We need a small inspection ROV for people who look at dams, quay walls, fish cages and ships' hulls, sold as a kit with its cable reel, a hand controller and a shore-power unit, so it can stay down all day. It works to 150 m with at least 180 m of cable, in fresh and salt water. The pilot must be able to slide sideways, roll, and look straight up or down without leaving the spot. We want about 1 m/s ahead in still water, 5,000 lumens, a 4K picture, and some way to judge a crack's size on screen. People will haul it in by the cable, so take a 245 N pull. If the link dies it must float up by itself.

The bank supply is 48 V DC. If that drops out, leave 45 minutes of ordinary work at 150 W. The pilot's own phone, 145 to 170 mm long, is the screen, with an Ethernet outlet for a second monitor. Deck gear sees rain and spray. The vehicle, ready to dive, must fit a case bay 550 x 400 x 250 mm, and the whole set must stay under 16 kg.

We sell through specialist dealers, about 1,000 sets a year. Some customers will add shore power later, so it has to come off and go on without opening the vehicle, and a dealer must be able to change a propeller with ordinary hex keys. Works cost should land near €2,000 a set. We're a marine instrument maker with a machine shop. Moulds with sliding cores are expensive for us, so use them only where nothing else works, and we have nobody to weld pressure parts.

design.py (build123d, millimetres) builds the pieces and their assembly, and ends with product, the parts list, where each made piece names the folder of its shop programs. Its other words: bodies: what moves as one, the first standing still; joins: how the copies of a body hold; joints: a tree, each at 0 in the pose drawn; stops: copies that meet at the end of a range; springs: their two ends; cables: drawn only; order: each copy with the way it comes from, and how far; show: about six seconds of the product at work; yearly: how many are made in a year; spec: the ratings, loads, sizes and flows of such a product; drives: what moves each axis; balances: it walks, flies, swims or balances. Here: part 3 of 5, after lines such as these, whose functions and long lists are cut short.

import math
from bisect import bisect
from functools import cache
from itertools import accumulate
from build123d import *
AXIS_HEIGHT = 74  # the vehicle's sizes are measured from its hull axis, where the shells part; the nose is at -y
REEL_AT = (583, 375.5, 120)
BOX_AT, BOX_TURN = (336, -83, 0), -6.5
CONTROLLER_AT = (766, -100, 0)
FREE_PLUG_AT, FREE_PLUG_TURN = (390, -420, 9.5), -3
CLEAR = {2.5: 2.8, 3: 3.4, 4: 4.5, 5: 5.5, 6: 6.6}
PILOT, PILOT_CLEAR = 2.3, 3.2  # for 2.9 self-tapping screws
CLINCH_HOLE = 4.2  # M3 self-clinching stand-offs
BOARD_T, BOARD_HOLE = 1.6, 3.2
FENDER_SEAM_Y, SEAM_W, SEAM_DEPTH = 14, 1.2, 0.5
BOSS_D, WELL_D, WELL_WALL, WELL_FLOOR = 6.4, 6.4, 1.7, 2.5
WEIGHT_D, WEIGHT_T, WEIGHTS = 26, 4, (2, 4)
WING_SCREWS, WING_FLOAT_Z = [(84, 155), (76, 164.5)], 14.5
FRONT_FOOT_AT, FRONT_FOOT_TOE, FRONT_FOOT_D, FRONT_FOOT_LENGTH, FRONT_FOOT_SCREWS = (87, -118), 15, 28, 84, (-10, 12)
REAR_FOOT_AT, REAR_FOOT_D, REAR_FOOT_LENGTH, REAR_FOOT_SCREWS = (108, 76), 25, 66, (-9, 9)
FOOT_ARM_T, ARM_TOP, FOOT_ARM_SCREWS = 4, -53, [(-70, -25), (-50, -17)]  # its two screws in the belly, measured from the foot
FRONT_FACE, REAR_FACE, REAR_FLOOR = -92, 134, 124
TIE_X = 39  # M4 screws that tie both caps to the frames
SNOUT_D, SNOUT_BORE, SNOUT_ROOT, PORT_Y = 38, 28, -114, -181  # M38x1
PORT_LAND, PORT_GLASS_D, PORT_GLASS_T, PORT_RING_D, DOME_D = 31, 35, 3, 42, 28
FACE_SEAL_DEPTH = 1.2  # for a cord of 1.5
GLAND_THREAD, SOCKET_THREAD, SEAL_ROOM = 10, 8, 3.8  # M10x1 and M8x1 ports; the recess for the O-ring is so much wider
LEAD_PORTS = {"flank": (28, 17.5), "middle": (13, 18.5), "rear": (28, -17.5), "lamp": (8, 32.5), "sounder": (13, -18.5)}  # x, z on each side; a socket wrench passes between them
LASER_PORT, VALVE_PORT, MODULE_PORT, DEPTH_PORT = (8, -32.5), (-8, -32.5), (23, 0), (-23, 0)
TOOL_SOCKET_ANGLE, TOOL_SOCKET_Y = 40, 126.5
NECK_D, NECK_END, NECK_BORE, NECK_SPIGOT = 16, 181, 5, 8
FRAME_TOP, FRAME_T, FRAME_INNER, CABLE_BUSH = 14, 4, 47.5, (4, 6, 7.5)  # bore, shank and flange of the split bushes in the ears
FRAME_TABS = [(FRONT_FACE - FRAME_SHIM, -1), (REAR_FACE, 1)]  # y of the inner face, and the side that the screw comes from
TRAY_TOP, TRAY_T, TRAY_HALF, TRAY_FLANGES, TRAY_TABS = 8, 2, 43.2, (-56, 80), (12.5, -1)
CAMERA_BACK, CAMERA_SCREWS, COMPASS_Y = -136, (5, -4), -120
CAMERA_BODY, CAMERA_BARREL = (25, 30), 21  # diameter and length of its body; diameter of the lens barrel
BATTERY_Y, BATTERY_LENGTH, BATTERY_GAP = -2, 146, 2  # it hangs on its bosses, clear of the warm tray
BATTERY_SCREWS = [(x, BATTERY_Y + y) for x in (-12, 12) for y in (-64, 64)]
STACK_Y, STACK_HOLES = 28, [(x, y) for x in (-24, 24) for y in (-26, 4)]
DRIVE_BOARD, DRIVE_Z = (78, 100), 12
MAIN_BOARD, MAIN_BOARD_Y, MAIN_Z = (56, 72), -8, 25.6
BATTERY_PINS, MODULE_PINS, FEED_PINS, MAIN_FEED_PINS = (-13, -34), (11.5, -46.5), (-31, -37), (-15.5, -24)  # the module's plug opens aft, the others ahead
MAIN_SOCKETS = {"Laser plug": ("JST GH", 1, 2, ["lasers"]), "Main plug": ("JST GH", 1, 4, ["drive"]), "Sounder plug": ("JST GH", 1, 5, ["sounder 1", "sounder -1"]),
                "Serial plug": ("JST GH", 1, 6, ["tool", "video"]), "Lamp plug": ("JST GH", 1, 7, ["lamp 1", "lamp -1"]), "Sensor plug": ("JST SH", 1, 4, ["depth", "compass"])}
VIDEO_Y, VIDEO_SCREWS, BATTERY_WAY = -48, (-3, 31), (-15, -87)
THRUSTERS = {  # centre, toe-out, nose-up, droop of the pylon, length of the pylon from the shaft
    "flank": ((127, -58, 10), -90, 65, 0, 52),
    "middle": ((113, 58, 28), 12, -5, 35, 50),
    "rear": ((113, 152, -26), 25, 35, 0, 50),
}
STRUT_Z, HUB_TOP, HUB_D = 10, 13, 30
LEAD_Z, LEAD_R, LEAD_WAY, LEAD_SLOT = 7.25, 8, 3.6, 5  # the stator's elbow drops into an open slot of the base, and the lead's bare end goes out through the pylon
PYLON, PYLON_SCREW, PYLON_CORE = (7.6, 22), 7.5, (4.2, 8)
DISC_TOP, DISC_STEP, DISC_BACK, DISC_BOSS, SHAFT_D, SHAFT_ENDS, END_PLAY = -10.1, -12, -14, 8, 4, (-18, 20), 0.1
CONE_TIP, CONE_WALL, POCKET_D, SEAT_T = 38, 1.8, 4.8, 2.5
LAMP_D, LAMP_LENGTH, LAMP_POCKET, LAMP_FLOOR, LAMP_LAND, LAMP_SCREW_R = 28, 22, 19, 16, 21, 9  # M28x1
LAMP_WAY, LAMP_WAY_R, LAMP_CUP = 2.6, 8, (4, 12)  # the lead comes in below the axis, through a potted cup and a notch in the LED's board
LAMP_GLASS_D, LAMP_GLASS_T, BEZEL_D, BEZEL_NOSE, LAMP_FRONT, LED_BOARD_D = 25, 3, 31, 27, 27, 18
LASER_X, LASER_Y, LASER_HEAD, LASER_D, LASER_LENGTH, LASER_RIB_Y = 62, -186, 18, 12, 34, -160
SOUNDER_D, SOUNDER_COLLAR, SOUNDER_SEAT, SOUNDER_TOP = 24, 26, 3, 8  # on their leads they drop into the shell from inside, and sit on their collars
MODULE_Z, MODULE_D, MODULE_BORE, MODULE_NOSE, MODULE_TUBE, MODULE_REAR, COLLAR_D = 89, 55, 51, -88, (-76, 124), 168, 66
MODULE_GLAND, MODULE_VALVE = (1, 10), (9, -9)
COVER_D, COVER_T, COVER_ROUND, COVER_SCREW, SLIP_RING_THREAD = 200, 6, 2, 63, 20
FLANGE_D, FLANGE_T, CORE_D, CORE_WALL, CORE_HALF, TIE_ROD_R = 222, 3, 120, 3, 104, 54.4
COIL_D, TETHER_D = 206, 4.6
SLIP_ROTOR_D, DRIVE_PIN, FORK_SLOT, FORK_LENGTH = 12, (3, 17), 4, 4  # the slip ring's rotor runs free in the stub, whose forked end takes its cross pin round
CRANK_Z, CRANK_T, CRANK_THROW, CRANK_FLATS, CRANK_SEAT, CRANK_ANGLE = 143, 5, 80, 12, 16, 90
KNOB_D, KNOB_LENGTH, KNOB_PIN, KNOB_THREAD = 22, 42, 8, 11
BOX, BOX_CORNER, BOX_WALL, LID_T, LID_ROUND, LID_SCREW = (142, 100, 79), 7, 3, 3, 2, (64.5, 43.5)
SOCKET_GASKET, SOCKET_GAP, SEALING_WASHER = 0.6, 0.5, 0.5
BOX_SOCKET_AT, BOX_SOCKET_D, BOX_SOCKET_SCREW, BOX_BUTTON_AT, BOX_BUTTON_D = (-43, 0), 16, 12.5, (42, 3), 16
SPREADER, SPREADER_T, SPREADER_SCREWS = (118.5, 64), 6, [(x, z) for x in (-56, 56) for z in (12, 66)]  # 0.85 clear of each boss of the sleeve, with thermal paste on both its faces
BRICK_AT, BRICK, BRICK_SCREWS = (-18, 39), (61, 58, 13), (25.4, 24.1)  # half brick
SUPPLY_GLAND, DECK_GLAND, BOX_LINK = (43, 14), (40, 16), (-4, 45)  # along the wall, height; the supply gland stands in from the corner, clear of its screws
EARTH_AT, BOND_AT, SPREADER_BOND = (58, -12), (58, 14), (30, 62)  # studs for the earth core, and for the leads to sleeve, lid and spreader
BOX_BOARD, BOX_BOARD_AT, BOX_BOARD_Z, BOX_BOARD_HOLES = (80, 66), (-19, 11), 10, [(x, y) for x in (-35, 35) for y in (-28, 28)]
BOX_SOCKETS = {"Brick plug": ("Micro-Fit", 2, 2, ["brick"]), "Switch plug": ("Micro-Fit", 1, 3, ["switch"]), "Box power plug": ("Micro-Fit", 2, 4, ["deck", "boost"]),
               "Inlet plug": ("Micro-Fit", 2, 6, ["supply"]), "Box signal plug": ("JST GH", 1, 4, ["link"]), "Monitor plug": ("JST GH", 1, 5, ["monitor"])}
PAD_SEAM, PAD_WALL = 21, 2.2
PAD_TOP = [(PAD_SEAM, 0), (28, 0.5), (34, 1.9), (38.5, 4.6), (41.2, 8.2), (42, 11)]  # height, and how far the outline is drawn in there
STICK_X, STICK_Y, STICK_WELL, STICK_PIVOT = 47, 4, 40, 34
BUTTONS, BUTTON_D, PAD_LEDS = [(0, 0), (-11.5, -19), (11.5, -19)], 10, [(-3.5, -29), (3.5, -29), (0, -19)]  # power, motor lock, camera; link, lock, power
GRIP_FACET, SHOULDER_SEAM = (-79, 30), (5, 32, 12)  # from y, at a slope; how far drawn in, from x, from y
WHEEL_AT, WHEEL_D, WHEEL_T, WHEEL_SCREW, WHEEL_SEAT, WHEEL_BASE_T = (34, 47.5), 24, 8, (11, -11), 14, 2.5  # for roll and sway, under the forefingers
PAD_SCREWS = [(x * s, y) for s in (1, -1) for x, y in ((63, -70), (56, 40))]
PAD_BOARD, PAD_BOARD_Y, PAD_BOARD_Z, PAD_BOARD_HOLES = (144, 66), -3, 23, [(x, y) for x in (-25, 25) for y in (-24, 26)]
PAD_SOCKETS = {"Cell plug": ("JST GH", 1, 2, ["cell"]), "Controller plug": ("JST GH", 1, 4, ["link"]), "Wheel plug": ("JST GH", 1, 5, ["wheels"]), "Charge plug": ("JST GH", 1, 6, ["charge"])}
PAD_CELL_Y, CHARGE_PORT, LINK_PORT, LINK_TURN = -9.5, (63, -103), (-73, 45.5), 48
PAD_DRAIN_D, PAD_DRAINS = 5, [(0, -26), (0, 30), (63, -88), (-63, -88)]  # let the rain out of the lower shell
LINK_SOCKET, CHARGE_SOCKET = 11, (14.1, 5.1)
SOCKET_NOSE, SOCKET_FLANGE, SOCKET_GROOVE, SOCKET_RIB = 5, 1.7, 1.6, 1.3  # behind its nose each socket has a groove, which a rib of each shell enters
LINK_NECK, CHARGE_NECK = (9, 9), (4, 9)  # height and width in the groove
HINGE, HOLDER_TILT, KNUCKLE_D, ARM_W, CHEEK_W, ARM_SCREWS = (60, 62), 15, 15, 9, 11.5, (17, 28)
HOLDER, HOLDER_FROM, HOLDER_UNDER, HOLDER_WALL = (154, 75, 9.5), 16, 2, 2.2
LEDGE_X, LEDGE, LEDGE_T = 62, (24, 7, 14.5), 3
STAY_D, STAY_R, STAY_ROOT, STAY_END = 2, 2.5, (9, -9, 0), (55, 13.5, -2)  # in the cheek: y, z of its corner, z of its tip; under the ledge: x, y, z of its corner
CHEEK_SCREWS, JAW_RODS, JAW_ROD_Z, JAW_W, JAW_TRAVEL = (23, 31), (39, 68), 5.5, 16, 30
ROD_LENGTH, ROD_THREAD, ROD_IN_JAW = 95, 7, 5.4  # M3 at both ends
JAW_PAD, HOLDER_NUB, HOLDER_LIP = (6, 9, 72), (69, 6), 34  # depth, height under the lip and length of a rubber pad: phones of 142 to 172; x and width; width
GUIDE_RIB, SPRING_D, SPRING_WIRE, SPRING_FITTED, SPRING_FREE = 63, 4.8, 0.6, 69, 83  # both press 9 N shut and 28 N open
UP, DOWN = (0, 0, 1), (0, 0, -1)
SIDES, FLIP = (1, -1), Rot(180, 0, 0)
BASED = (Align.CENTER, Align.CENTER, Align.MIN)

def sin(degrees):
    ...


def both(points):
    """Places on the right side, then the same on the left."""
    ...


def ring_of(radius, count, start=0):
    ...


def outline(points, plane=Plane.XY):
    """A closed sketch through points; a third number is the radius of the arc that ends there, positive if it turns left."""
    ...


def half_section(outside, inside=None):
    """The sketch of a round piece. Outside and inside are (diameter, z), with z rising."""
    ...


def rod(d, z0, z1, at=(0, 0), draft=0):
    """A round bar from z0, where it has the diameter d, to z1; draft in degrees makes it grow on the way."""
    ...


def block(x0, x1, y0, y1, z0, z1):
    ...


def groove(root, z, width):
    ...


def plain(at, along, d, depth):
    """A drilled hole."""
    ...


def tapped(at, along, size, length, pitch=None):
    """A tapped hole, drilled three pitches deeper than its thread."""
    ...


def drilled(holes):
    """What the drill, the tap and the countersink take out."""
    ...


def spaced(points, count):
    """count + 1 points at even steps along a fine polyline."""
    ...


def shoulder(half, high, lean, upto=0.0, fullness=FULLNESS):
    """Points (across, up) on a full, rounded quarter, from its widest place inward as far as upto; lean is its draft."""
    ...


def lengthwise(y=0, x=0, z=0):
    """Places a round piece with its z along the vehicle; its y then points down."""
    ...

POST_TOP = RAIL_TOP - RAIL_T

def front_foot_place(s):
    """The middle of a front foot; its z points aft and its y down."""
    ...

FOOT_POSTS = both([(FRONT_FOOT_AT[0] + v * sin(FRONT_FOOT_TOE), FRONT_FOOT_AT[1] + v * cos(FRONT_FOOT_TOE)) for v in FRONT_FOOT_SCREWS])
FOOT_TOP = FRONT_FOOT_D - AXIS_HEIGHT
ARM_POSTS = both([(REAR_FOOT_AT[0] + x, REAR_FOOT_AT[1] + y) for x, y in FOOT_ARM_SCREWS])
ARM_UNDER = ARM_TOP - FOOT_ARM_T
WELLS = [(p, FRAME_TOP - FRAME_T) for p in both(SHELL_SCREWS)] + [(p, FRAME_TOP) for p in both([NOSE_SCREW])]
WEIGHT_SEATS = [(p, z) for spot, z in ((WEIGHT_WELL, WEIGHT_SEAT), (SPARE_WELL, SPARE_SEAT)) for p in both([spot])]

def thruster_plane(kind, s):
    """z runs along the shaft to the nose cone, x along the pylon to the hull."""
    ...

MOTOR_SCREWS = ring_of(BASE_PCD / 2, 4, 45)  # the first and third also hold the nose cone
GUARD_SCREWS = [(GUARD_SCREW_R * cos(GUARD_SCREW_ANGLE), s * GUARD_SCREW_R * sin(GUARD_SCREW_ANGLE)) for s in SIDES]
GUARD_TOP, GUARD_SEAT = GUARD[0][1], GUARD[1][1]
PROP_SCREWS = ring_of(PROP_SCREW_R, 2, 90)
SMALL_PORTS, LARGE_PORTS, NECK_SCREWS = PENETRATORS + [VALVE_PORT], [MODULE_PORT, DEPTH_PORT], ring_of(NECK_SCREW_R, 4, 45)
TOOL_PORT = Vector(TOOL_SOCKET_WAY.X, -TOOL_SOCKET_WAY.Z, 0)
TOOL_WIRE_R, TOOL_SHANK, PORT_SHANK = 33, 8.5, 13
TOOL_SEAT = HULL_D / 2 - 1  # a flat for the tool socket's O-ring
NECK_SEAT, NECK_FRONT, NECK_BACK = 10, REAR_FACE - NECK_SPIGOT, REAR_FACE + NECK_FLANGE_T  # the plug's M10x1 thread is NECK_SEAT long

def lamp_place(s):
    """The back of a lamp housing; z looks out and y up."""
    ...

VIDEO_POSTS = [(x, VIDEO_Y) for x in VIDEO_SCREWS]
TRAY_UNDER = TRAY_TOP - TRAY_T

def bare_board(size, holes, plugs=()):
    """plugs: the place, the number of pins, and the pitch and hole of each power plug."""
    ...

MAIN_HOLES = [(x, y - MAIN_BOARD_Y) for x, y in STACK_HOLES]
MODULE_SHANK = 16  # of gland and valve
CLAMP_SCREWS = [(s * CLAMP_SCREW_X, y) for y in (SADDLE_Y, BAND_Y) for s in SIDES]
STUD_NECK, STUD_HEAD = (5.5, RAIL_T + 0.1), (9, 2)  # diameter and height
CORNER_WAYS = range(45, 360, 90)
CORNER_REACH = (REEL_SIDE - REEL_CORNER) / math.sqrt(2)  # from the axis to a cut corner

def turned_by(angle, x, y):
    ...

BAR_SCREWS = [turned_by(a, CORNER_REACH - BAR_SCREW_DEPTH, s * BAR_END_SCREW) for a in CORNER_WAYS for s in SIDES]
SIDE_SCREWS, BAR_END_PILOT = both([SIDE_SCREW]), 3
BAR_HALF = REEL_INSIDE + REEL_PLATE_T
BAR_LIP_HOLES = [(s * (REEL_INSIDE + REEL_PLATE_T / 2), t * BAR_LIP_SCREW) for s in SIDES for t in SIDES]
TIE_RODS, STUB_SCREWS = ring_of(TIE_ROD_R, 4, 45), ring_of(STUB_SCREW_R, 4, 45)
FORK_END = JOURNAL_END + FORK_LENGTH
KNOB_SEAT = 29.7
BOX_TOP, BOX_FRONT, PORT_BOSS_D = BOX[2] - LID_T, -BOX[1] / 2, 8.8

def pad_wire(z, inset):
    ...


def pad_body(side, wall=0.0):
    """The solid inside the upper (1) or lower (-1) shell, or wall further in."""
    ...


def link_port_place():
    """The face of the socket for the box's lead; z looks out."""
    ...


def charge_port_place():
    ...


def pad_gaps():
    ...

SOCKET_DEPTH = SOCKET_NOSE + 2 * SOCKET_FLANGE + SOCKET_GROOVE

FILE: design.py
def socket_ribs(side):
    """Across each socket's groove in the upper (1) or lower (-1) shell, notched for its neck; they run from wall to wall, but for one that hangs from the grip's facet."""
    ribs, middle = [], -SOCKET_NOSE - SOCKET_FLANGE - SOCKET_GROOVE / 2
    for place, (high, wide), span in ((link_port_place(), LINK_NECK, 70), (charge_port_place(), CHARGE_NECK, 70 if side < 0 else 14)):
        rib = Solid.make_loft([Wire.make_rect(SOCKET_RIB + 2 * x * sin(0.6), span + 2 * x * sin(0.6), Plane((side * x, 0, middle), x_dir=UP, z_dir=(1, 0, 0))) for x in (0, 22)])
        notch = Solid.make_loft([Wire.make_rect(6, wide + 0.1 + 2 * (high / 2 - x) * sin(0.6), Plane((side * x, 0, middle), x_dir=UP, z_dir=(1, 0, 0))) for x in (-1, high / 2 + 0.05)])
        ribs.append(place * (rib - notch))
    return ribs


def well_outline(size, z):
    """The rounded square of a stick's well."""
    quarter = shoulder(size / 2, size / 2, 0)
    points = [Vector(*turned_by(a, x, y), z) for a in range(0, 360, 90) for x, y in quarter[:-1]]
    return Wire(Edge.make_spline(spaced(points + points[:1], 24)[:-1], periodic=True))

def pad_windows():
    top = PAD_TOP[-1][0]
    wells = [Solid.extrude(Face(well_outline(STICK_WELL + 0.6, top - 6)), (0, 0, 12)).moved(Pos(s * STICK_X, STICK_Y)) for s in SIDES]
    holes = [(BUTTON_D + 0.6, p) for p in BUTTONS] + [(3.1, p) for p in PAD_LEDS] + [(CLEAR[3], (0, y)) for y in ARM_SCREWS]
    return wells + [rod(d, top - 4, top + 4, p) for d, p in holes]


def shoulder_seams():
    inset, x, y = SHOULDER_SEAM
    band = Solid.extrude(Face(pad_wire(PAD_SEAM + 10, inset), [pad_wire(PAD_SEAM + 10, inset + SEAM_W)]), (0, 0, 15))
    return [(band & block(s * x, s * 100, y, 70, 0, 50)) - pad_body(1, SEAM_DEPTH) for s in SIDES]


def make_controller_top():
    with BuildPart() as part:
        add(pad_body(1))
        add(shoulder_seams(), mode=Mode.SUBTRACT)
        add(pad_body(1, PAD_WALL).cut(*(rod(BOSS_D, PAD_SEAM, 45, p, 0.6) for p in PAD_SCREWS), *socket_ribs(1)), mode=Mode.SUBTRACT)
        add(pad_windows() + pad_gaps() + [rod(PILOT + 0.1, PAD_SEAM - 1, PAD_SEAM + 17, p, -0.5) for p in PAD_SCREWS], mode=Mode.SUBTRACT)
    return part.part


PAD_POSTS = [(x, PAD_BOARD_Y + y) for x, y in PAD_BOARD_HOLES]
WHEEL_HOLES = both([WHEEL_SCREW])
WHEEL_POSTS = [(a + x, b + y) for a, b in both([WHEEL_AT]) for x, y in WHEEL_HOLES]
CELL_D, CELL_LENGTH, CELL_Z, CELL_PAD = 18.6, 68, 12.2, (40, 6, 2.2)  # the foam pad is squeezed by 30%


def pad_wells():
    return [rod(WELL_D, PAD_SEAM - WELL_FLOOR, -5, p, 1) for p in PAD_SCREWS] + [rod(PILOT_CLEAR, PAD_SEAM - WELL_FLOOR - 1, PAD_SEAM + 1, p) for p in PAD_SCREWS]


def make_controller_bottom():
    with BuildPart() as part:
        add(pad_body(-1))
        cradles = [Solid.make_loft([Wire.make_rect(t, 22 + t, Plane((s * x, PAD_CELL_Y, z))) for z, t in ((9, 1.3), (1, 1.6))]) for s in SIDES for x in (16, CELL_LENGTH / 2 + 0.9)]
        add(pad_body(-1, PAD_WALL).cut(*(rod(WELL_D + 2 * WELL_WALL, PAD_SEAM, -2, p, 1) for p in PAD_SCREWS), *cradles, *socket_ribs(-1)), mode=Mode.SUBTRACT)
        posts = [(p, PAD_BOARD_Z) for p in PAD_POSTS] + [(p, WHEEL_SEAT) for p in WHEEL_POSTS]
        add([rod(BOSS_D - 0.6, top, 1, p, 0.6) for p, top in posts])
        add(Plane((0, PAD_CELL_Y, CELL_Z), z_dir=(1, 0, 0)).location * rod(CELL_D, -20, 20), mode=Mode.SUBTRACT)
        add(pad_wells() + pad_gaps() + [rod(PAD_DRAIN_D, -1, 5, p) for p in PAD_DRAINS] + [rod(PILOT + 0.1, top, 3, p, -0.5) for p, top in posts], mode=Mode.SUBTRACT)
    return part.part


def make_controller_board():
    return bare_board(PAD_BOARD, PAD_BOARD_HOLES)


# The arm and the cheeks are drawn flat: x forward, y up, z across.
PAD_HEIGHT, KNUCKLE_R = PAD_TOP[-1][0], KNUCKLE_D / 2
ARM_OUTLINE = [(ARM_SCREWS[0] - 6, PAD_HEIGHT), (36, PAD_HEIGHT), (HINGE[0], HINGE[1] - KNUCKLE_R, -45), (HINGE[0] + KNUCKLE_R, HINGE[1], KNUCKLE_R), (HINGE[0], HINGE[1] + KNUCKLE_R, KNUCKLE_R),
               (HINGE[0] - KNUCKLE_R, HINGE[1], KNUCKLE_R), (HINGE[0] - KNUCKLE_R - 3, HINGE[1] - 5, -6), (32, PAD_HEIGHT + 8, -45), (ARM_SCREWS[0] - 2, PAD_HEIGHT + 8), (ARM_SCREWS[0] - 6, PAD_HEIGHT + 4, 4)]
ARM_HOLES = [tapped((x, PAD_HEIGHT, ARM_W / 2), (0, 1, 0), 3, 4.6) for x in ARM_SCREWS]
HINGE_HOLE = 4.1


def make_holder_arm():
    with BuildPart() as part:
        extrude(outline(ARM_OUTLINE), ARM_W, dir=UP)
        add([rod(HINGE_HOLE, 0, ARM_W, HINGE)] + drilled(ARM_HOLES), mode=Mode.SUBTRACT)
    return part.part


CHEEK_T, CHEEK_END = 6.5, CHEEK_SCREWS[1] + 5
CHEEK_OUTLINE = [(0, KNUCKLE_R), (-KNUCKLE_R, 0, KNUCKLE_R), (0, -KNUCKLE_R, KNUCKLE_R), (14, HOLDER_UNDER - CHEEK_T), (CHEEK_END, HOLDER_UNDER - CHEEK_T), (CHEEK_END, HOLDER_UNDER),
                 (11, HOLDER_UNDER), (6, 4.5, -6.25), (0, KNUCKLE_R, KNUCKLE_R)][1:]
CHEEK_HOLES = [plain((x, HOLDER_UNDER - CHEEK_T, CHEEK_W / 2), (0, 1, 0), CLEAR[3], CHEEK_T + 1) for x in CHEEK_SCREWS]
CHEEK_HOLES += [plain((STAY_ROOT[0], -KNUCKLE_R, CHEEK_W / 2), (0, 1, 0), STAY_D + 0.1, KNUCKLE_R + STAY_ROOT[2])]
WASHER_T = 0.8
CHEEK_X = ARM_W / 2 + WASHER_T + CHEEK_W / 2


def make_hinge_cheek():
    with BuildPart() as part:
        extrude(outline(CHEEK_OUTLINE), CHEEK_W, dir=UP)
        add([rod(HINGE_HOLE, 0, CHEEK_W)] + drilled(CHEEK_HOLES), mode=Mode.SUBTRACT)
    return part.part


# The holder's plate: x across, y up the plate from the hinge, z out of its face.
HOLDER_END, HOLDER_FACE = HOLDER[0] / 2, HOLDER_UNDER + HOLDER[2]
CHEEK_POSTS = [(s * CHEEK_X, y) for s in SIDES for y in CHEEK_SCREWS]
STOP_RIB = GUIDE_RIB - HOLDER_WALL / 2 - SPRING_FITTED + JAW_TRAVEL  # the washers on the jaw's rods meet it
HOLDER_HOLES = [plain((-HOLDER_END, y, JAW_ROD_Z), (1, 0, 0), 3.2, 4) for y in JAW_RODS]
HOLDER_HOLES += [plain((HOLDER_END, y, JAW_ROD_Z), (-1, 0, 0), 3.2, HOLDER_END - GUIDE_RIB + 3) for y in JAW_RODS]


def holder_blank():
    """The plate as moulded, before the holes for the jaws are drilled."""
    middle, deep = HOLDER_FROM + HOLDER[1] / 2, HOLDER[2] - HOLDER_WALL
    with BuildPart() as part:
        with BuildSketch(Plane.XY.offset(HOLDER_UNDER)):
            with Locations((0, middle)):
                RectangleRounded(*HOLDER[:2], 3)
        extrude(amount=HOLDER[2], taper=0.6)
        with BuildSketch(Plane.XY.offset(HOLDER_UNDER)):
            with Locations((0, middle)):
                RectangleRounded(HOLDER[0] - 2 * HOLDER_WALL, HOLDER[1] - 2 * HOLDER_WALL, 1.2)
            with Locations((GUIDE_RIB, middle)):
                Rectangle(HOLDER_WALL, HOLDER[1], mode=Mode.SUBTRACT)
        extrude(amount=deep, taper=0.6, mode=Mode.SUBTRACT)
        add([rod(BOSS_D - 0.6, HOLDER_UNDER, HOLDER_UNDER + deep + 0.5, p, 1) for p in CHEEK_POSTS])
        with BuildSketch(Plane.XY.offset(HOLDER_UNDER)):
            with Locations(*[(STOP_RIB + 5, y + s * (SPRING_D / 2 + 0.9)) for y in JAW_RODS for s in SIDES]):
                Rectangle(10, 1.4)
        extrude(amount=deep + 0.5, taper=-0.5)
        wide, out, high = LEDGE
        for s in SIDES:
            add(block(s * LEDGE_X - wide / 2, s * LEDGE_X + wide / 2, HOLDER_FROM - out + 1, HOLDER_FROM + 1, HOLDER_UNDER, HOLDER_UNDER + LEDGE_T))
            with BuildSketch(Plane.XY.offset(HOLDER_UNDER)):
                with Locations((s * LEDGE_X, HOLDER_FROM - out + 1)):
                    RectangleRounded(wide + 1, 3, 1)
            extrude(amount=high, taper=1)
        with BuildSketch(Plane.XY.offset(HOLDER_UNDER)):
            with Locations(*both([(HOLDER_NUB[0], HOLDER_FROM + HOLDER[1] + 0.5)])):
                RectangleRounded(HOLDER_NUB[1], 3, 1)
            with Locations((0, HOLDER_FROM - 0.5)):
                RectangleRounded(HOLDER_LIP, 3, 1)
        extrude(amount=HOLDER[2] - 0.5, taper=1)
        add([rod(PILOT + 0.1, HOLDER_UNDER, HOLDER_UNDER + deep + 0.6, p, -0.5) for p in CHEEK_POSTS], mode=Mode.SUBTRACT)
        add([rod(STAY_D + 0.1, HOLDER_UNDER, HOLDER_UNDER + LEDGE_T, p) for p in both([STAY_END[:2]])], mode=Mode.SUBTRACT)
    return part.part


def make_holder_plate():
    with BuildPart() as part:
        add(holder_blank())
        add(drilled(HOLDER_HOLES), mode=Mode.SUBTRACT)
    return part.part


JAW_LENGTH, JAW_HIGH = HOLDER[1] + 3, HOLDER_FACE + 8
JAW_SECTION = [(0, HOLDER_UNDER - 1), (JAW_W - 6, HOLDER_UNDER - 1), (JAW_W - 1, HOLDER_UNDER + 4, 5), (JAW_W - 1, JAW_HIGH - 9), (JAW_W - 10, JAW_HIGH, 9), (0, JAW_HIGH)]
PAD_LIP = HOLDER_FACE + JAW_PAD[1]
JAW_PAD_SECTION = [(-JAW_PAD[0], HOLDER_FACE + 0.3), (0, HOLDER_FACE + 0.3), (0, JAW_HIGH), (-3, PAD_LIP + 2.5), (-JAW_PAD[0] - 2, PAD_LIP + 2.5), (-JAW_PAD[0] - 2, PAD_LIP + 1), (-JAW_PAD[0], PAD_LIP)]
JAW_HOLES = [tapped((0, JAW_ROD_Z, y - HOLDER_FROM - HOLDER[1] / 2), (1, 0, 0), 3, 7.5) for y in JAW_RODS]


def make_holder_jaw():
    with BuildPart() as part:
        extrude(outline(JAW_SECTION), JAW_LENGTH / 2, both=True)
        add(drilled(JAW_HOLES), mode=Mode.SUBTRACT)
    return part.part


def make_jaw_pad():
    with BuildPart() as part:
        extrude(outline(JAW_PAD_SECTION), JAW_PAD[2] / 2, both=True)
    return part.part


STAY_SPAN = math.dist((CHEEK_X, STAY_ROOT[0]), STAY_END[:2])
STAY_PATH = [(0, 0, STAY_ROOT[2]), (0, 0, STAY_ROOT[1]), (STAY_SPAN, 0, STAY_END[2]), (STAY_SPAN, 0, HOLDER_UNDER + LEDGE_T)]


def make_holder_stay():
    with BuildPart() as part:
        with BuildLine():
            FilletPolyline(*STAY_PATH, radius=STAY_R)
        with BuildSketch(Plane.XY.offset(STAY_ROOT[2])):
            Circle(STAY_D / 2)
        sweep()
    return part.part


def make_jaw_rod():
    with BuildPart() as part:
        Cylinder(1.5, ROD_LENGTH, align=BASED)
        chamfer(part.edges().filter_by(GeomType.CIRCLE), 0.3)
    return part.part


def make_jaw_spring():
    with BuildPart() as part:
        Cylinder(SPRING_D / 2, SPRING_FITTED, align=BASED)
        Hole(SPRING_D / 2 - SPRING_WIRE)
    return part.part


# ================================================================ Bought parts, modelled simply
HEADS = {"ISO4762": {2.5: (4.5, 2.5), 3: (5.5, 3), 4: (7, 4), 5: (8.5, 5)}, "ISO7380": {2.5: (4.7, 1.4), 3: (5.7, 1.65), 4: (7.6, 2.2), 5: (9.5, 2.75)},
         "TAPPING": {2.9: (5.5, 2.4), 3.9: (7.4, 3.2), 4.8: (9.1, 3.9)}, "ISO10642": {3: (6.72, 1.86), 4: (8.96, 2.48)}}


def hexagon(flats, z0, z1):
    with BuildSketch(Plane.XY.offset(z0)) as sketch:
        RegularPolygon(flats / 2, 6, major_radius=False)
    return Solid.extrude(sketch.sketch.face(), (0, 0, z1 - z0))


@cache
def make_screw(name):
    kind, size = name.split()
    d, length = map(float, size.lstrip("M").split("x"))
    wide, high = HEADS[kind][d] if kind in HEADS else (d, 0)
    head = {"ISO4762": [(d, 0), (wide, 0), (wide, high)], "ISO10642": [(d, -high), (wide, 0)], "ISO4026": [(d, 0)], "ROD": [(d, 0)]}.get(kind, [(d, 0), (wide, 0), (wide, 0.2 * high), (0.5 * wide, high, wide / 1.5)])
    tip = [(0.2 * d, -length), (d, 0.8 * d - length)] if kind == "TAPPING" else [(0.78 * d, -length), (d, 0.12 * d - length)]
    with BuildPart() as part:
        revolve(half_section(tip + head), Axis.Z)
        if kind != "ROD":
            add(hexagon(0.55 * d, head[-1][1] - 0.4 * d, head[-1][1]), mode=Mode.SUBTRACT)
    return part.part


def stepped(*steps, bore=0, extra=(), less=()):
    """A round bought part from steps (diameter, from z, to z)."""
    with BuildPart() as part:
        add([rod(*step) for step in steps] + list(extra))
        if bore:
            Hole(bore / 2)
        if less:
            add(list(less), mode=Mode.SUBTRACT)
    return part.part


def knurled(d, z0, z1, count=18):
    return rod(d, z0, z1).cut(*(rod(d / 9, z0, z1, p) for p in ring_of(0.52 * d, count)))


def make_o_ring(bore, cord):
    with BuildPart() as part:
        Torus((bore + cord) / 2, cord / 2)
    return part.part


def make_nut(size, flats, high):
    return stepped(extra=[hexagon(flats, 0, high)], bore=size)


def make_lock_nut(size, flats, body, high):
    return stepped((flats - 0.5, body, high, (0, 0), -15), extra=[hexagon(flats, 0, body)], bore=size)


def seal_recess(thread):
    return rod(thread + SEAL_ROOM, 0, FACE_SEAL_DEPTH) - rod(thread, 0, FACE_SEAL_DEPTH)


GLAND_BORE, VALVE_HEAD, PENETRATOR_HEAD, PENETRATOR_CUP = 4.8, 7, 17, (7, 11)
LOOP_SOCKET_LENGTH, LOOP_PLUG_LENGTH, LOOP_THREAD, LOOP_NOSE, COUPLING = 42, 28, 16, 11, 8  # M16x1; a coupling nut runs so far onto its socket
CORE_PLUG = (12.5, 14, 10)  # Mega-Fit, 2 x 2 at 5.7 pitch; it goes as deep into its header as it stands out


def small_port(head, *less):
    return stepped((SOCKET_THREAD, -PORT_SHANK, 0), (13, 0, 2.5), extra=[hexagon(10, 2.5, head)], less=[seal_recess(SOCKET_THREAD), *less])


def make_penetrator():
    """A hollow bolt: the lead runs through it unbroken, and is potted in the cup of its head."""
    return small_port(PENETRATOR_HEAD, rod(LEAD_WAY, -PORT_SHANK, PENETRATOR_HEAD), rod(PENETRATOR_CUP[0], PENETRATOR_HEAD - PENETRATOR_CUP[1], PENETRATOR_HEAD))


def make_potting(cup, lead):
    """Poured round its lead, it bonds to the jacket and to the cup."""
    return stepped((cup[0] - 0.04, 0, cup[1]), bore=lead)


def make_hull_valve():
    return small_port(VALVE_HEAD, rod(4, VALVE_HEAD - 2, VALVE_HEAD), rod(4, -PORT_SHANK, -2))


def make_loop_socket():
    """Its barrel reaches out to the tail, where a hand finds it; its four wires leave the stud potted."""
    neck = LOOP_SOCKET_LENGTH - COUPLING - 2
    return stepped((GLAND_THREAD, -PORT_SHANK, 0), (15, 0, neck), (LOOP_THREAD, neck, LOOP_SOCKET_LENGTH), extra=[hexagon(17, neck - 6, neck)],
                   less=[seal_recess(GLAND_THREAD), rod(LOOP_NOSE + 0.1, LOOP_SOCKET_LENGTH - COUPLING - 1, LOOP_SOCKET_LENGTH)])


def make_loop_plug():
    return stepped((14, 12, 20), (9, 20, LOOP_PLUG_LENGTH), extra=[knurled(19, -COUPLING, 12, 12)], less=[rod(LOOP_THREAD, -COUPLING, 0) - rod(LOOP_NOSE, -COUPLING, 0)])


def make_core_plug():
    with BuildPart() as part:
        Box(*CORE_PLUG[:2], 2 * CORE_PLUG[2])
    return part.part


def make_cable_bush():
    bore, shank, flange = CABLE_BUSH
    return stepped((shank, -FRAME_T, 0), (flange, 0, 1), bore=bore, less=[block(0, flange, -0.2, 0.2, -FRAME_T, 1)])


def make_depth_sensor():
    return stepped((GLAND_THREAD, -PORT_SHANK, 0), (15, 0, 3), extra=[hexagon(12, 3, 8)], less=[seal_recess(GLAND_THREAD), rod(4, 6, 8)])


MODULE_GLAND_LENGTH = 32
MODULE_CUP_FLOOR = MODULE_GLAND_LENGTH - PENETRATOR_CUP[1]  # the cup opens to the water, which presses the potting onto this floor


def make_module_gland():
    """The loop runs through it unbroken, and is potted in the cup of its outer end."""
    return stepped((GLAND_THREAD, -MODULE_SHANK, 0), (15, 0, 3), (11, 3, 18), (9, 18, MODULE_GLAND_LENGTH), extra=[hexagon(12, 3, 8)], bore=GLAND_BORE,
                   less=[seal_recess(GLAND_THREAD), rod(PENETRATOR_CUP[0], MODULE_CUP_FLOOR, MODULE_GLAND_LENGTH)])


def make_relief_valve():
    return stepped((GLAND_THREAD, -MODULE_SHANK, 0), (15, 0, 12), (12, 12, 27), (24, 37, 39), extra=[knurled(30, 27, 37)], less=[seal_recess(GLAND_THREAD)])


def make_tool_socket():
    return stepped((SOCKET_THREAD, -TOOL_SHANK, 0), (14, 0, 7), (12, 15, 17), extra=[knurled(20, 7, 15, 12)], less=[seal_recess(SOCKET_THREAD)])


TETHER_PLUG_LENGTH, TETHER_SOCKET_LENGTH = 36, 26


def make_tether_socket():
    """The contacts, potted into the neck; z = 0 is the neck's end."""
    return stepped((NECK_BORE - 0.04, -TETHER_SOCKET_LENGTH, -NECK_SEAT - 4), (GLAND_THREAD - 1.04, -NECK_SEAT - 4, -NECK_SEAT - 0.2))


def make_tether_plug():
    return stepped((GLAND_THREAD, -NECK_SEAT, 0), (13, 16, 26), (9, 26, TETHER_PLUG_LENGTH), extra=[knurled(17, 0, 16, 12)], less=[seal_recess(GLAND_THREAD), rod(GLAND_BORE, 16, TETHER_PLUG_LENGTH)])


def make_port_dome():
    r, rise = DOME_D / 2, 10.5
    with BuildPart() as part:
        revolve(outline([(0, PORT_GLASS_T + rise - 2), (r - 2.3, PORT_GLASS_T, -(r - 1.6)), (r - 2.3, 0), (PORT_GLASS_D / 2, 0), (PORT_GLASS_D / 2, PORT_GLASS_T), (r, PORT_GLASS_T), (0, PORT_GLASS_T + rise, r + 0.6)], Plane.XZ), Axis.Z)
    return part.part


CAMERA_LENS = CAMERA_BACK - PORT_Y


def make_camera():
    """z looks ahead from its back."""
    return stepped((CAMERA_BODY[0], 0, CAMERA_BODY[1]), (CAMERA_BARREL, CAMERA_BODY[1], CAMERA_LENS), less=[rod(2.5, 0, 6, (s * CAMERA_SCREWS[0], CAMERA_SCREWS[1])) for s in SIDES])


def make_camera_lens():
    with BuildPart() as part:
        revolve(outline([(0, 0), (10.5, 0), (10.5, 4), (0, 9, 13.5)], Plane.XZ), Axis.Z)
    return part.part


def make_battery():
    """Nine 21700 cells and their protection board in a holder; it lies like the tray."""
    with BuildPart() as part:
        with BuildSketch(Plane.XZ.offset(-BATTERY_Y)) as sketch:
            under = TRAY_UNDER - BATTERY_GAP
            Polygon((-40, under), (-17, -38), (17, -38), (40, under), align=None)
            fillet(sketch.vertices(), 11)
        extrude(amount=BATTERY_LENGTH / 2, both=True)
        add([rod(7, under, TRAY_UNDER, p) for p in BATTERY_SCREWS])
        add([rod(3, TRAY_UNDER - 6, TRAY_UNDER, p) for p in BATTERY_SCREWS], mode=Mode.SUBTRACT)
    return part.part


VIDEO_BOX = (3, 25, 14, 13)  # its shield: from x, to x, half length, height


def make_video_module():
    x0, x1, half, high = VIDEO_BOX
    return stepped(extra=[block(VIDEO_SCREWS[0] - 4, VIDEO_SCREWS[1] + 4, -half, half, 0, BOARD_T), block(x0, x1, -half, half, BOARD_T, high)], less=[rod(3.2, 0, BOARD_T, (x, 0)) for x in VIDEO_SCREWS])


def make_thermal_pad():
    return stepped(extra=[block(-37, 37, 10, 30, 0, DRIVE_Z - TRAY_TOP + 0.4)])


SPACER = MAIN_Z - DRIVE_Z - BOARD_T


def make_board_spacer():
    return stepped((3, -6, 0), extra=[hexagon(5.5, 0, SPACER)], less=[rod(3, SPACER - 7, SPACER)])


SIGNAL_PLUG, FEED_PLUG, MOTOR_PLUG, POWER_PLUG, TERMINAL = (8.2, 4.4, 7.3), (11.3, 25, 5.2), (11.6, 23, 5.4), (15.5, 32, 8.5), (10, 8, 17)  # mated
SENSOR_PLUG = (6, 2.9, 6.3)  # mated
SERIES = {"JST GH": (SIGNAL_PLUG, 1, 1.25, 0.3), "JST SH": (SENSOR_PLUG, 1, 1, 0.2), "Micro-Fit": (TERMINAL, 2, 3, 2)}  # size and rows with four poles, pitch, grams with four poles
SOCKETS = MAIN_SOCKETS | BOX_SOCKETS | PAD_SOCKETS
PLUG_HEEL, COMPASS = 3, (12, 14, 3)  # a lying plug ends so far behind its pins


def make_plug(size):
    """A socket with its plug in it, keyed by one cut corner."""
    with BuildPart() as part:
        Box(*size, align=BASED)
        chamfer(part.edges().filter_by(Axis.Y).group_by(Axis.Z)[-1].sort_by(Axis.X)[-1], 1)
    return part.part


def plug_size(piece):
    series, rows, poles, _ = SOCKETS[piece]
    (wide, deep, high), usual_rows, pitch, _ = SERIES[series]
    return wide + pitch * (poles / rows - 4 / usual_rows), deep + pitch * (rows - usual_rows), high


EMITTER_D = 11


def make_lamp_led():
    """The lead comes up in the notch; its two cores are bent over and soldered to the pads beside it, under the reflector's cone."""
    pads = [(1.8, BOARD_T, BOARD_T + 0.2, turned_by(s * 26, 0, -LAMP_WAY_R)) for s in SIDES]
    return stepped((LED_BOARD_D, 0, BOARD_T), (EMITTER_D, BOARD_T, BOARD_T + 1), *pads, less=[block(-LAMP_WAY / 2, LAMP_WAY / 2, LAMP_WAY / 2 - LAMP_WAY_R, -LED_BOARD_D, 0, BOARD_T)])


def make_reflector():
    with BuildPart() as part:
        high = LAMP_LENGTH - LAMP_FLOOR - BOARD_T
        revolve(half_section([(EMITTER_D + 1.4, 0), (LAMP_POCKET - 0.2, high)], [(EMITTER_D + 0.4, 0), (LAMP_POCKET - 1.2, high)]), Axis.Z)
    return part.part


def make_laser():
    return stepped((LASER_HEAD, 0, 10), (LASER_D, 10, LASER_LENGTH), less=[rod(11, 0, 2.5)])


SOUNDER_BACK = [(SOUNDER_COLLAR, SOUNDER_SEAT, SOUNDER_SEAT + 2), (10, SOUNDER_SEAT + 2, SOUNDER_TOP)]


def make_down_sounder():
    return stepped((SOUNDER_D, -9, SOUNDER_SEAT), *SOUNDER_BACK)


def make_forward_sounder():
    return stepped((SOUNDER_D, 0, SOUNDER_SEAT), *SOUNDER_BACK, (15, -8, 0), extra=[lengthwise(z=-9) * rod(17, -8, 8)])


CONVERTER, CONVERTER_SOCKET = (MODULE_BORE - 0.2, -52, 28), (0, -14)  # diameter, from y, to y


def make_converter():
    return stepped(CONVERTER, less=[Pos(*CONVERTER_SOCKET, CONVERTER[2]) * make_core_plug()])


def make_thumb_screw(size, length):
    return stepped((size, -length, 0), (8, 0, 3), extra=[knurled(16, 3, 9, 8)])


def make_rail_stud():
    top = STUD_NECK[1] + STUD_HEAD[1]
    return stepped((4, -5, 0), (STUD_NECK[0], 0, STUD_NECK[1]), (STUD_HEAD[0], STUD_NECK[1], top), less=[hexagon(2.5, top - 2, top)])


def make_tether_coil():
    turns = int(2 * CORE_HALF / TETHER_D)
    z0, r = -turns * TETHER_D / 2, COIL_D / 2 - 0.3
    with BuildPart() as part:
        revolve(outline([(CORE_D / 2, z0), (r, z0), *[(r, z0 + TETHER_D * (k + 1), 2.4 * TETHER_D) for k in range(turns)], (CORE_D / 2, -z0)], Plane.XZ), Axis.Z)
    return part.part


SLIP_RING_FACE, HUB_PLUG_LENGTH, SLIP_ROTOR_END, DRUM_PLUG_ELBOW = 22, 32, 45, (32, 0, 18)


SLIP_DRUM = (20, 2, 14)  # the rotor's drum of rings, which the stator's bearings hold: diameter, from z, to z


def make_slip_ring_stator():
    """z looks out from the cover."""
    return stepped((SLIP_RING_THREAD, -COVER_T, 0), (30, 0, 4), (26, 4, 12), (29, 12, 15), (24, 15, SLIP_RING_FACE), (16, SLIP_RING_FACE, SLIP_RING_FACE + 8),
                   less=[rod(SLIP_ROTOR_D + 0.06, -COVER_T, SLIP_DRUM[1]), rod(SLIP_DRUM[0] + 0.2, SLIP_DRUM[1] - 0.05, SLIP_DRUM[2] + 0.05)])


def make_slip_ring_rotor():
    d, length = DRIVE_PIN
    pin = Plane((0, 0, FORK_END - d / 2 - BAR_HALF - COVER_T), z_dir=(1, 0, 0)).location * rod(d, -length / 2, length / 2)
    return stepped((SLIP_ROTOR_D, -SLIP_ROTOR_END, SLIP_DRUM[1]), SLIP_DRUM, extra=[pin])


def make_drum_plug():
    """An angled M12 plug; z = 0 is the rotor's end, and its boot points to the hatch."""
    reach, _, level = DRUM_PLUG_ELBOW
    boot = Plane((0, 0, level), z_dir=(1, 0, 0)).location
    return stepped((14, 4, level + 7), extra=[knurled(15, -COUPLING, 4), boot * rod(12, 0, reach - 10), boot * rod(9, reach - 10, reach)], less=[rod(SLIP_ROTOR_D, -COUPLING, 0)])


def make_hub_plug():
    return stepped((16, 11, 24), (11, 24, HUB_PLUG_LENGTH), extra=[knurled(24, 0, 11)], less=[rod(16, 0, 8.5)])


def make_shoulder_screw():
    return stepped((6, -KNOB_THREAD, 0), (KNOB_PIN, 0, KNOB_SEAT + 0.3), (13, KNOB_SEAT + 0.3, KNOB_SEAT + 5.8), less=[hexagon(4, KNOB_SEAT + 3, KNOB_SEAT + 6)])


GLAND_LENGTH = 22


def make_cable_gland():
    return stepped((12, -8, 5.5), (16.7, 5.5, 17), (13, 17, GLAND_LENGTH), extra=[hexagon(15, 0, 3.5)], bore=6)


def make_brick():
    return stepped(extra=[block(-BRICK[0] / 2, BRICK[0] / 2, -BRICK[1] / 2, BRICK[1] / 2, 0, BRICK[2])],
                   less=[rod(3.3, 0, BRICK[2], (a * BRICK_SCREWS[0], b * BRICK_SCREWS[1])) for a in SIDES for b in SIDES])


LUG_T, LUG_LENGTH = 0.8, 12


def make_earth_lug():
    """Its barrel points to the front."""
    return stepped((6, 0, LUG_T), extra=[block(-1.5, 1.5, -7, 0, 0, LUG_T), lengthwise(z=1.6) * rod(3.2, -LUG_LENGTH, -6)], less=[rod(3.2, 0, LUG_T)])


TAG_REACH = 8


def make_earth_tag(bore):
    """A toothed ring under a panel nut; its tongue points along x."""
    return stepped((bore + 4, 0, LUG_T), extra=[block(0, bore / 2 + TAG_REACH, -2, 2, 0, LUG_T)], bore=bore + 0.2)


def make_box_stand_off():
    return stepped((CLINCH_HOLE, 0, BOX_BOARD_Z), less=[rod(3, BOX_BOARD_Z - 6.5, BOX_BOARD_Z)])


def socket_holes():
    return [rod(CLEAR[2.5], 0, 2, p) for p in ring_of(BOX_SOCKET_SCREW, 4, 20)]


def make_monitor_socket():
    return stepped((BOX_SOCKET_D, -14, 0), (31, 0, 1.5), less=socket_holes() + [rod(12, -6, 2)])


def make_socket_gasket():
    return stepped((31, 0, SOCKET_GASKET), bore=BOX_SOCKET_D + 0.2, less=socket_holes())


def make_socket_cap():
    return stepped((12, -6, 0), (9, 9, 11), extra=[knurled(18, 0, 9, 10)])


def make_power_button():
    return stepped((BOX_BUTTON_D, -22, 0), (23, 0, 1.6), (12, 1.6, 2.6))


def make_box_link_socket():
    return stepped((12, -8, 0), (16, 0, 3), less=[rod(7, -6, 3)])


def socket_back(neck):
    """The two flanges of a socket in the controller, and the neck between them."""
    with BuildPart() as part:
        with BuildSketch(Plane.XY.offset(-SOCKET_NOSE), Plane.XY.offset(SOCKET_FLANGE - SOCKET_DEPTH)):
            RectangleRounded(neck[0] + 4, neck[1] + 4, 2)
        extrude(amount=-SOCKET_FLANGE)
        with BuildSketch(Plane.XY.offset(-SOCKET_NOSE)):
            Rectangle(*neck)
        extrude(amount=SOCKET_NOSE - SOCKET_DEPTH)
    return part.part


def make_pad_link_socket():
    return stepped((LINK_SOCKET, -SOCKET_NOSE, 0), extra=[socket_back(LINK_NECK)], less=[rod(7, -6, 0)])


LINK_PLUG_LENGTH = 34


def make_link_plug():
    with BuildPart() as part:
        with BuildSketch():
            RectangleRounded(11, 15, 3)
        extrude(amount=LINK_PLUG_LENGTH - 11)
        add([rod(7, -6, 0), rod(9, LINK_PLUG_LENGTH - 11, LINK_PLUG_LENGTH, draft=-6)])
        add([groove(6, LINK_PLUG_LENGTH - v, 1) for v in (9, 6, 3)], mode=Mode.SUBTRACT)
    return part.part


def make_free_plug():
    """z points from the cable to its pins."""
    return stepped((18, 30, 46), (19, 46, 62), (17, 62, 66), less=[rod(15, 40, 66)])


def make_plug_boot():
    return stepped((10, 0, 10, (0, 0), 20), (17.5, 10, 30))


def make_plug_insert():
    return stepped((15, 40, 76), *[(3, 76, 87, p) for p in ring_of(4.5, 3, 90)])


GIMBAL_FOOT = PAD_BOARD_Z + BOARD_T


def make_gimbal():
    """Its origin is the stick's pivot."""
    top = PAD_HEIGHT + 1 - STICK_PIVOT
    with BuildPart() as part:
        add(block(-15, 15, -15, 15, GIMBAL_FOOT - STICK_PIVOT, 0))
        add(Solid.extrude(Face(well_outline(STICK_WELL, 0)), (0, 0, top)))
        Sphere(8.05, mode=Mode.SUBTRACT)
        revolve(half_section([(13, 3), (31, top - 2), (33, top)]), Axis.Z, mode=Mode.SUBTRACT)
    return part.part


def make_stick():
    with BuildPart() as part:
        Sphere(8)
        revolve(half_section([(6, 5), (6, 9), (4.5, 12), (4.5, 22), (12, 24), (13, 28), (9, 31, 3)]), Axis.Z)
    return part.part


WHEEL_BASE_HALF = WHEEL_SCREW[0] + 3.5


def make_wheel_base():
    """Its origin is the middle of its wheel."""
    under = WHEEL_SEAT - PAD_SEAM
    return stepped((8, under, 2), extra=[block(-WHEEL_BASE_HALF, WHEEL_BASE_HALF, WHEEL_SCREW[1] - 3.5, 0, under, under + WHEEL_BASE_T)],
                   less=[rod(PILOT_CLEAR, under, 0, p) for p in WHEEL_HOLES])


def make_thumb_wheel():
    return stepped(extra=[knurled(WHEEL_D, -WHEEL_T / 2, WHEEL_T / 2)], less=[rod(8.06, -WHEEL_T / 2, 2.05)])


def make_pad_button():
    top = PAD_HEIGHT + 1.5 - GIMBAL_FOOT
    return stepped((5, 4, top - 5), (BUTTON_D, top - 5, top), extra=[block(-6, 6, -6, 6, 0, 4)])


def make_charge_port():
    with BuildPart() as part:
        with BuildSketch():
            SlotOverall(*CHARGE_SOCKET, rotation=90)
        extrude(amount=-SOCKET_NOSE)
        add(socket_back(CHARGE_NECK))
        with BuildSketch():
            SlotOverall(8.4, 2.6, rotation=90)  # USB-C
        extrude(amount=-6.5, mode=Mode.SUBTRACT)
    return part.part

# ================================================================ Places
VEHICLE = Pos(0, 0, AXIS_HEIGHT)
HULL = VEHICLE * lengthwise()
MODULE = VEHICLE * lengthwise(z=MODULE_Z)
REEL = Pos(REEL_AT) * lengthwise()
CASE = Pos(BOX_AT) * Rot(0, 0, BOX_TURN)
PAD = Pos(CONTROLLER_AT)
HOLDER_PLACE = PAD * Pos(0, *HINGE) * Rot(HOLDER_TILT, 0, 0)
FREE_PLUG = Pos(FREE_PLUG_AT) * Rot(0, 0, FREE_PLUG_TURN) * Rot(90, 0, 0)
MOTORS = [(kind, s) for kind in THRUSTERS for s in SIDES]
PODS = [VEHICLE * thruster_plane(kind, s).location for kind, s in MOTORS]
HANDS = [s * (-1 if kind == "middle" else 1) for kind, s in MOTORS]
LAMPS = [VEHICLE * lamp_place(s) for s in SIDES]
EAR_BUSHES = [pod * Plane((THRUSTERS[kind][4] + FRAME_T, 0, LEAD_Z), z_dir=(1, 0, 0)).location for pod, (kind, _) in zip(PODS, MOTORS)] + [lamp * Pos(0, -LAMP_WAY_R, -FRAME_T) * FLIP for lamp in LAMPS]
WEIGHT_STACKS = [[VEHICLE * Pos(*p, z - (k + 1) * WEIGHT_T) for k in range(count)] for (p, z), count in zip(WEIGHT_SEATS, WEIGHTS)]
REEL_ENDS = [REEL * Rot(0, 180, 0), REEL]  # z looks out of the front and of the back
CRANK = REEL * Rot(0, 0, CRANK_ANGLE) * Pos(0, 0, CRANK_Z)
KNOB = CRANK * Pos(CRANK_THROW, 0, CRANK_T)
HUB = REEL_ENDS[0] * Pos(0, 0, BAR_HALF + COVER_T)
DRUM_PLUG = REEL * Pos(0, 0, SLIP_ROTOR_END - BAR_HALF - COVER_T)
BARS = [REEL * Plane((*turned_by(a, CORNER_REACH, 0), 0), x_dir=UP, z_dir=(*turned_by(a, 1, 0), 0)).location for a in CORNER_WAYS]
DRIVE = VEHICLE * Pos(0, STACK_Y, DRIVE_Z)
MAIN = VEHICLE * Pos(0, STACK_Y + MAIN_BOARD_Y, MAIN_Z)
SPREADER_PLACE = CASE * Plane.XZ.offset(-BOX_FRONT - BOX_WALL - SPREADER_T).location
BOX_BOARD_PLACE = CASE * Pos(*BOX_BOARD_AT, BOX_BOARD_Z)
PAD_BOARD_PLACE = PAD * Pos(0, PAD_BOARD_Y, PAD_BOARD_Z)
STICKS = [PAD * Pos(s * STICK_X, STICK_Y, STICK_PIVOT) for s in SIDES]
WHEELS = [PAD * Pos(*p, PAD_SEAM) for p in both([WHEEL_AT])]


def facing(frame, at, way):
    """The place at a point of frame, with z along way."""
    return frame * Plane(at, z_dir=way).location


def on_board(board, spot):
    return board * Pos(*spot, BOARD_T)


def plugs_on(board, spots, piece):
    return at_all([on_board(board, spots[name]) for name in SOCKETS[piece][-1]], make_plug(plug_size(piece)))


def lying(board, pins, way, size):
    """The middle of a lying plug whose mouth looks aft (1) or ahead (-1)."""
    return on_board(board, (pins[0], pins[1] + way * (size[1] / 2 - PLUG_HEEL)))


def rear_port(spot):
    return HULL * Pos(spot[0], -spot[1], REAR_FACE)


def module_port(spot):
    return MODULE * Pos(spot[0], -spot[1], MODULE_REAR)


def foot_arm_place(s):
    return VEHICLE * Pos(s * REAR_FOOT_AT[0], REAR_FOOT_AT[1], ARM_UNDER + FOOT_ARM_T * (s < 0)) * Rot(0, 90 - 90 * s, 0)


def jaw_place(s):
    return HOLDER_PLACE * Plane((s * HOLDER_END, HOLDER_FROM + HOLDER[1] / 2, 0), x_dir=(s, 0, 0), z_dir=(0, -s, 0)).location


TOOL_SOCKET = facing(HULL, TOOL_PORT * TOOL_SEAT + Vector(0, 0, TOOL_SOCKET_Y), TOOL_PORT)
SEALED_PORTS = [rear_port(p) for p in LARGE_PORTS] + [HULL * Pos(0, 0, REAR_FACE - FACE_SEAL_DEPTH), HULL * Pos(0, 0, NECK_END), module_port(MODULE_GLAND), module_port(MODULE_VALVE)]
MOTOR_LEAD, LAMP_LEAD, SOUNDER_LEAD = 3.2, 2.4, 3  # the lasers' forked lead is as thick as a lamp's
POTTED = {"Motor": both([LEAD_PORTS[kind] for kind in THRUSTERS]), "Thin": both([LEAD_PORTS["lamp"]]) + [LASER_PORT], "Sounder": both([LEAD_PORTS["sounder"]])}
CUPS = {kind: [rear_port(p) * Pos(0, 0, PENETRATOR_HEAD - PENETRATOR_CUP[1]) for p in ports] for kind, ports in POTTED.items()}
LOOP_PLUG = rear_port(MODULE_PORT) * Pos(0, 0, LOOP_SOCKET_LENGTH)
CORE_PLUG_PLACE = MODULE * Pos(*CONVERTER_SOCKET, CONVERTER[2])
FRONT_TIES, REAR_TIES = ([facing(VEHICLE, (s * TIE_X, y + way * FRAME_T, 0), (0, way, 0)) for s in SIDES] for y, way in FRAME_TABS)
FEED_PLUGS = [lying(DRIVE, MODULE_PINS, 1, FEED_PLUG), lying(DRIVE, FEED_PINS, -1, FEED_PLUG), lying(MAIN, MAIN_FEED_PINS, -1, FEED_PLUG)]
WALL_PADS = [VEHICLE * Plane((s * TRAY_HALF, sum(TRAY_FLANGES) / 2, 0), x_dir=(0, 1, 0), z_dir=(s, 0, 0)).location for s in SIDES]
BOX_GLANDS = [facing(CASE, (SUPPLY_GLAND[0], BOX_FRONT, SUPPLY_GLAND[1]), (0, -1, 0)), facing(CASE, (DECK_GLAND[0], -BOX_FRONT, DECK_GLAND[1]), (0, 1, 0))]
BOX_LINK_PLACE = CASE * Plane((BOX[0] / 2, *BOX_LINK), x_dir=UP, z_dir=(1, 0, 0)).location
LINK_PLUGS = [BOX_LINK_PLACE * Pos(0, 0, 3), PAD * link_port_place()]
EARTH_LUGS = [CASE * Pos(*EARTH_AT, BOX_BOARD_Z), CASE * Pos(*BOND_AT, BOX_BOARD_Z) * Rot(0, 0, 180), SPREADER_PLACE * Pos(*SPREADER_BOND) * Rot(0, 180, 0)]
SLEEVE_TAG, LID_TAG = BOX_LINK_PLACE * Pos(0, 0, -BOX_WALL) * Rot(0, 180, 0), CASE * Pos(*BOX_BUTTON_AT, BOX_TOP) * Rot(0, 0, 90) * FLIP
SPREADER_SEATS, MONITOR = [facing(CASE, (x, BOX_FRONT, z), (0, -1, 0)) for x, z in SPREADER_SCREWS], CASE * Pos(*BOX_SOCKET_AT, BOX[2] + SOCKET_GAP)
MIDDLE_OF_SEAL = FACE_SEAL_DEPTH / 2

# Machine screws that turn or shake (thrusters, frames, neck, lamps, wing, rail, drum, crank, jaw rods) have a locking patch on their thread.
# It seals the thread too, and the shafts and the hull's penetrators and sockets are set in with a retaining compound, so that sea water finds no crevice between steel and aluminium.
SCREWS = {  # name: size, places
    "Motor screw": ("ISO4762 M2.5x8", [pod * Pos(*p, HUB_TOP) for pod in PODS for p in MOTOR_SCREWS[1::2]]),
    "Cone screw": ("ISO4762 M2.5x10", [pod * Pos(*p, HUB_TOP + SEAT_T) for pod in PODS for p in MOTOR_SCREWS[::2]]),
    "Propeller screw": ("ISO4762 M2.5x6", [pod * Pos(*p, DISC_BACK - SEAT_T) * FLIP for pod in PODS for p in PROP_SCREWS]),
    "Guard screw": ("TAPPING 2.9x9.5", [pod * Pos(*p, GUARD_SEAT) * FLIP for pod in PODS[0:2] for p in GUARD_SCREWS]),  # bought with a hex socket
    "Collar screw": ("ISO4026 M3x3", [facing(pod, (5, 0, HUB_TOP + 1 + END_PLAY + 2.5), (1, 0, 0)) for pod in PODS]),
    "Pylon screw": ("TAPPING 2.9x13", [facing(pod, (THRUSTERS[kind][4] + FRAME_T, 0, LEAD_Z + v * PYLON_SCREW), (1, 0, 0)) for pod, (kind, _) in zip(PODS, MOTORS) for v in SIDES]),
    "Lamp screw": ("ISO4762 M3x10", [lamp * Pos(s * LAMP_SCREW_R, 0, -FRAME_T) * FLIP for lamp in LAMPS for s in SIDES]),
    "Tie screw": ("ISO4762 M4x10", REAR_TIES),
    "Front tie screw": ("ISO4762 M4x12", FRONT_TIES),
    "Neck screw": ("ISO4762 M3x8", [HULL * Pos(*p, NECK_BACK) for p in NECK_SCREWS]),
    "Tray screw": ("ISO4762 M3x6", [facing(VEHICLE, (s * TRAY_TABS[0], REAR_FLOOR - TRAY_T, TRAY_TABS[1]), (0, -1, 0)) for s in SIDES]),
    "Battery screw": ("ISO7380 M3x6", [VEHICLE * Pos(*p, TRAY_TOP) for p in BATTERY_SCREWS]),
    "Main board screw": ("ISO7380 M3x6", [on_board(MAIN, p) for p in MAIN_HOLES]),
    "Video screw": ("ISO7380 M3x6", [VEHICLE * Pos(*p, DRIVE_Z + BOARD_T) for p in VIDEO_POSTS]),
    "Camera screw": ("ISO4762 M2.5x6", [facing(VEHICLE, (s * CAMERA_SCREWS[0], CAMERA_BACK + TRAY_T, CAMERA_SCREWS[1]), (0, 1, 0)) for s in SIDES]),
    "Shell screw": ("TAPPING 2.9x16", [VEHICLE * Pos(*p, top - WELL_FLOOR) * FLIP for p, top in WELLS[:6]]),
    "Nose screw": ("TAPPING 2.9x9.5", [VEHICLE * Pos(*p, top - WELL_FLOOR) * FLIP for p, top in WELLS[6:]]),
    "Front foot screw": ("TAPPING 2.9x9.5", [VEHICLE * Pos(*p, FOOT_TOP + 2) for p in FOOT_POSTS]),
    "Foot stud": ("TAPPING 4.8x16", [VEHICLE * front_foot_place(s) * Pos(0, 0, -FRONT_FOOT_LENGTH / 2) * FLIP for s in SIDES]),
    "Rear foot screw": ("TAPPING 2.9x13", [VEHICLE * Pos(s * REAR_FOOT_AT[0], REAR_FOOT_AT[1] + v, ARM_TOP) for s in SIDES for v in REAR_FOOT_SCREWS]),
    "Foot arm screw": ("TAPPING 2.9x13", [VEHICLE * Pos(*p, ARM_UNDER) * FLIP for p in ARM_POSTS]),
    "Wing screw": ("ISO7380 M3x6", [VEHICLE * Pos(*p, FRAME_TOP + WELL_FLOOR) for p in both(WING_SCREWS)]),
    "Weight screw": ("ISO7380 M4x12", [WEIGHT_STACKS[0][-1] * FLIP]),
    "Long weight screw": ("ISO7380 M4x20", [WEIGHT_STACKS[1][-1] * FLIP]),
    "Clamp screw": ("ISO10642 M4x8", [VEHICLE * Pos(*p, POST_TOP) * FLIP for p in CLAMP_SCREWS]),
    "Stub screw": ("ISO7380 M4x8", [end * Pos(*p, CORE_HALF + FLANGE_T) for end in REEL_ENDS for p in STUB_SCREWS]),
    "Tie rod": ("ROD M5x228", [REEL * Pos(*p, 114) for p in TIE_RODS]),
    "Bar screw": ("TAPPING 3.9x25", [end * Pos(*p, BAR_HALF) for end in REEL_ENDS for p in BAR_SCREWS]),
    "Side screw": ("TAPPING 3.9x9.5", [end * Pos(*p, BAR_HALF) for end in REEL_ENDS for p in SIDE_SCREWS]),
    "Lip screw": ("TAPPING 2.9x13", [bar * Pos(*p) for bar in BARS for p in BAR_LIP_HOLES]),
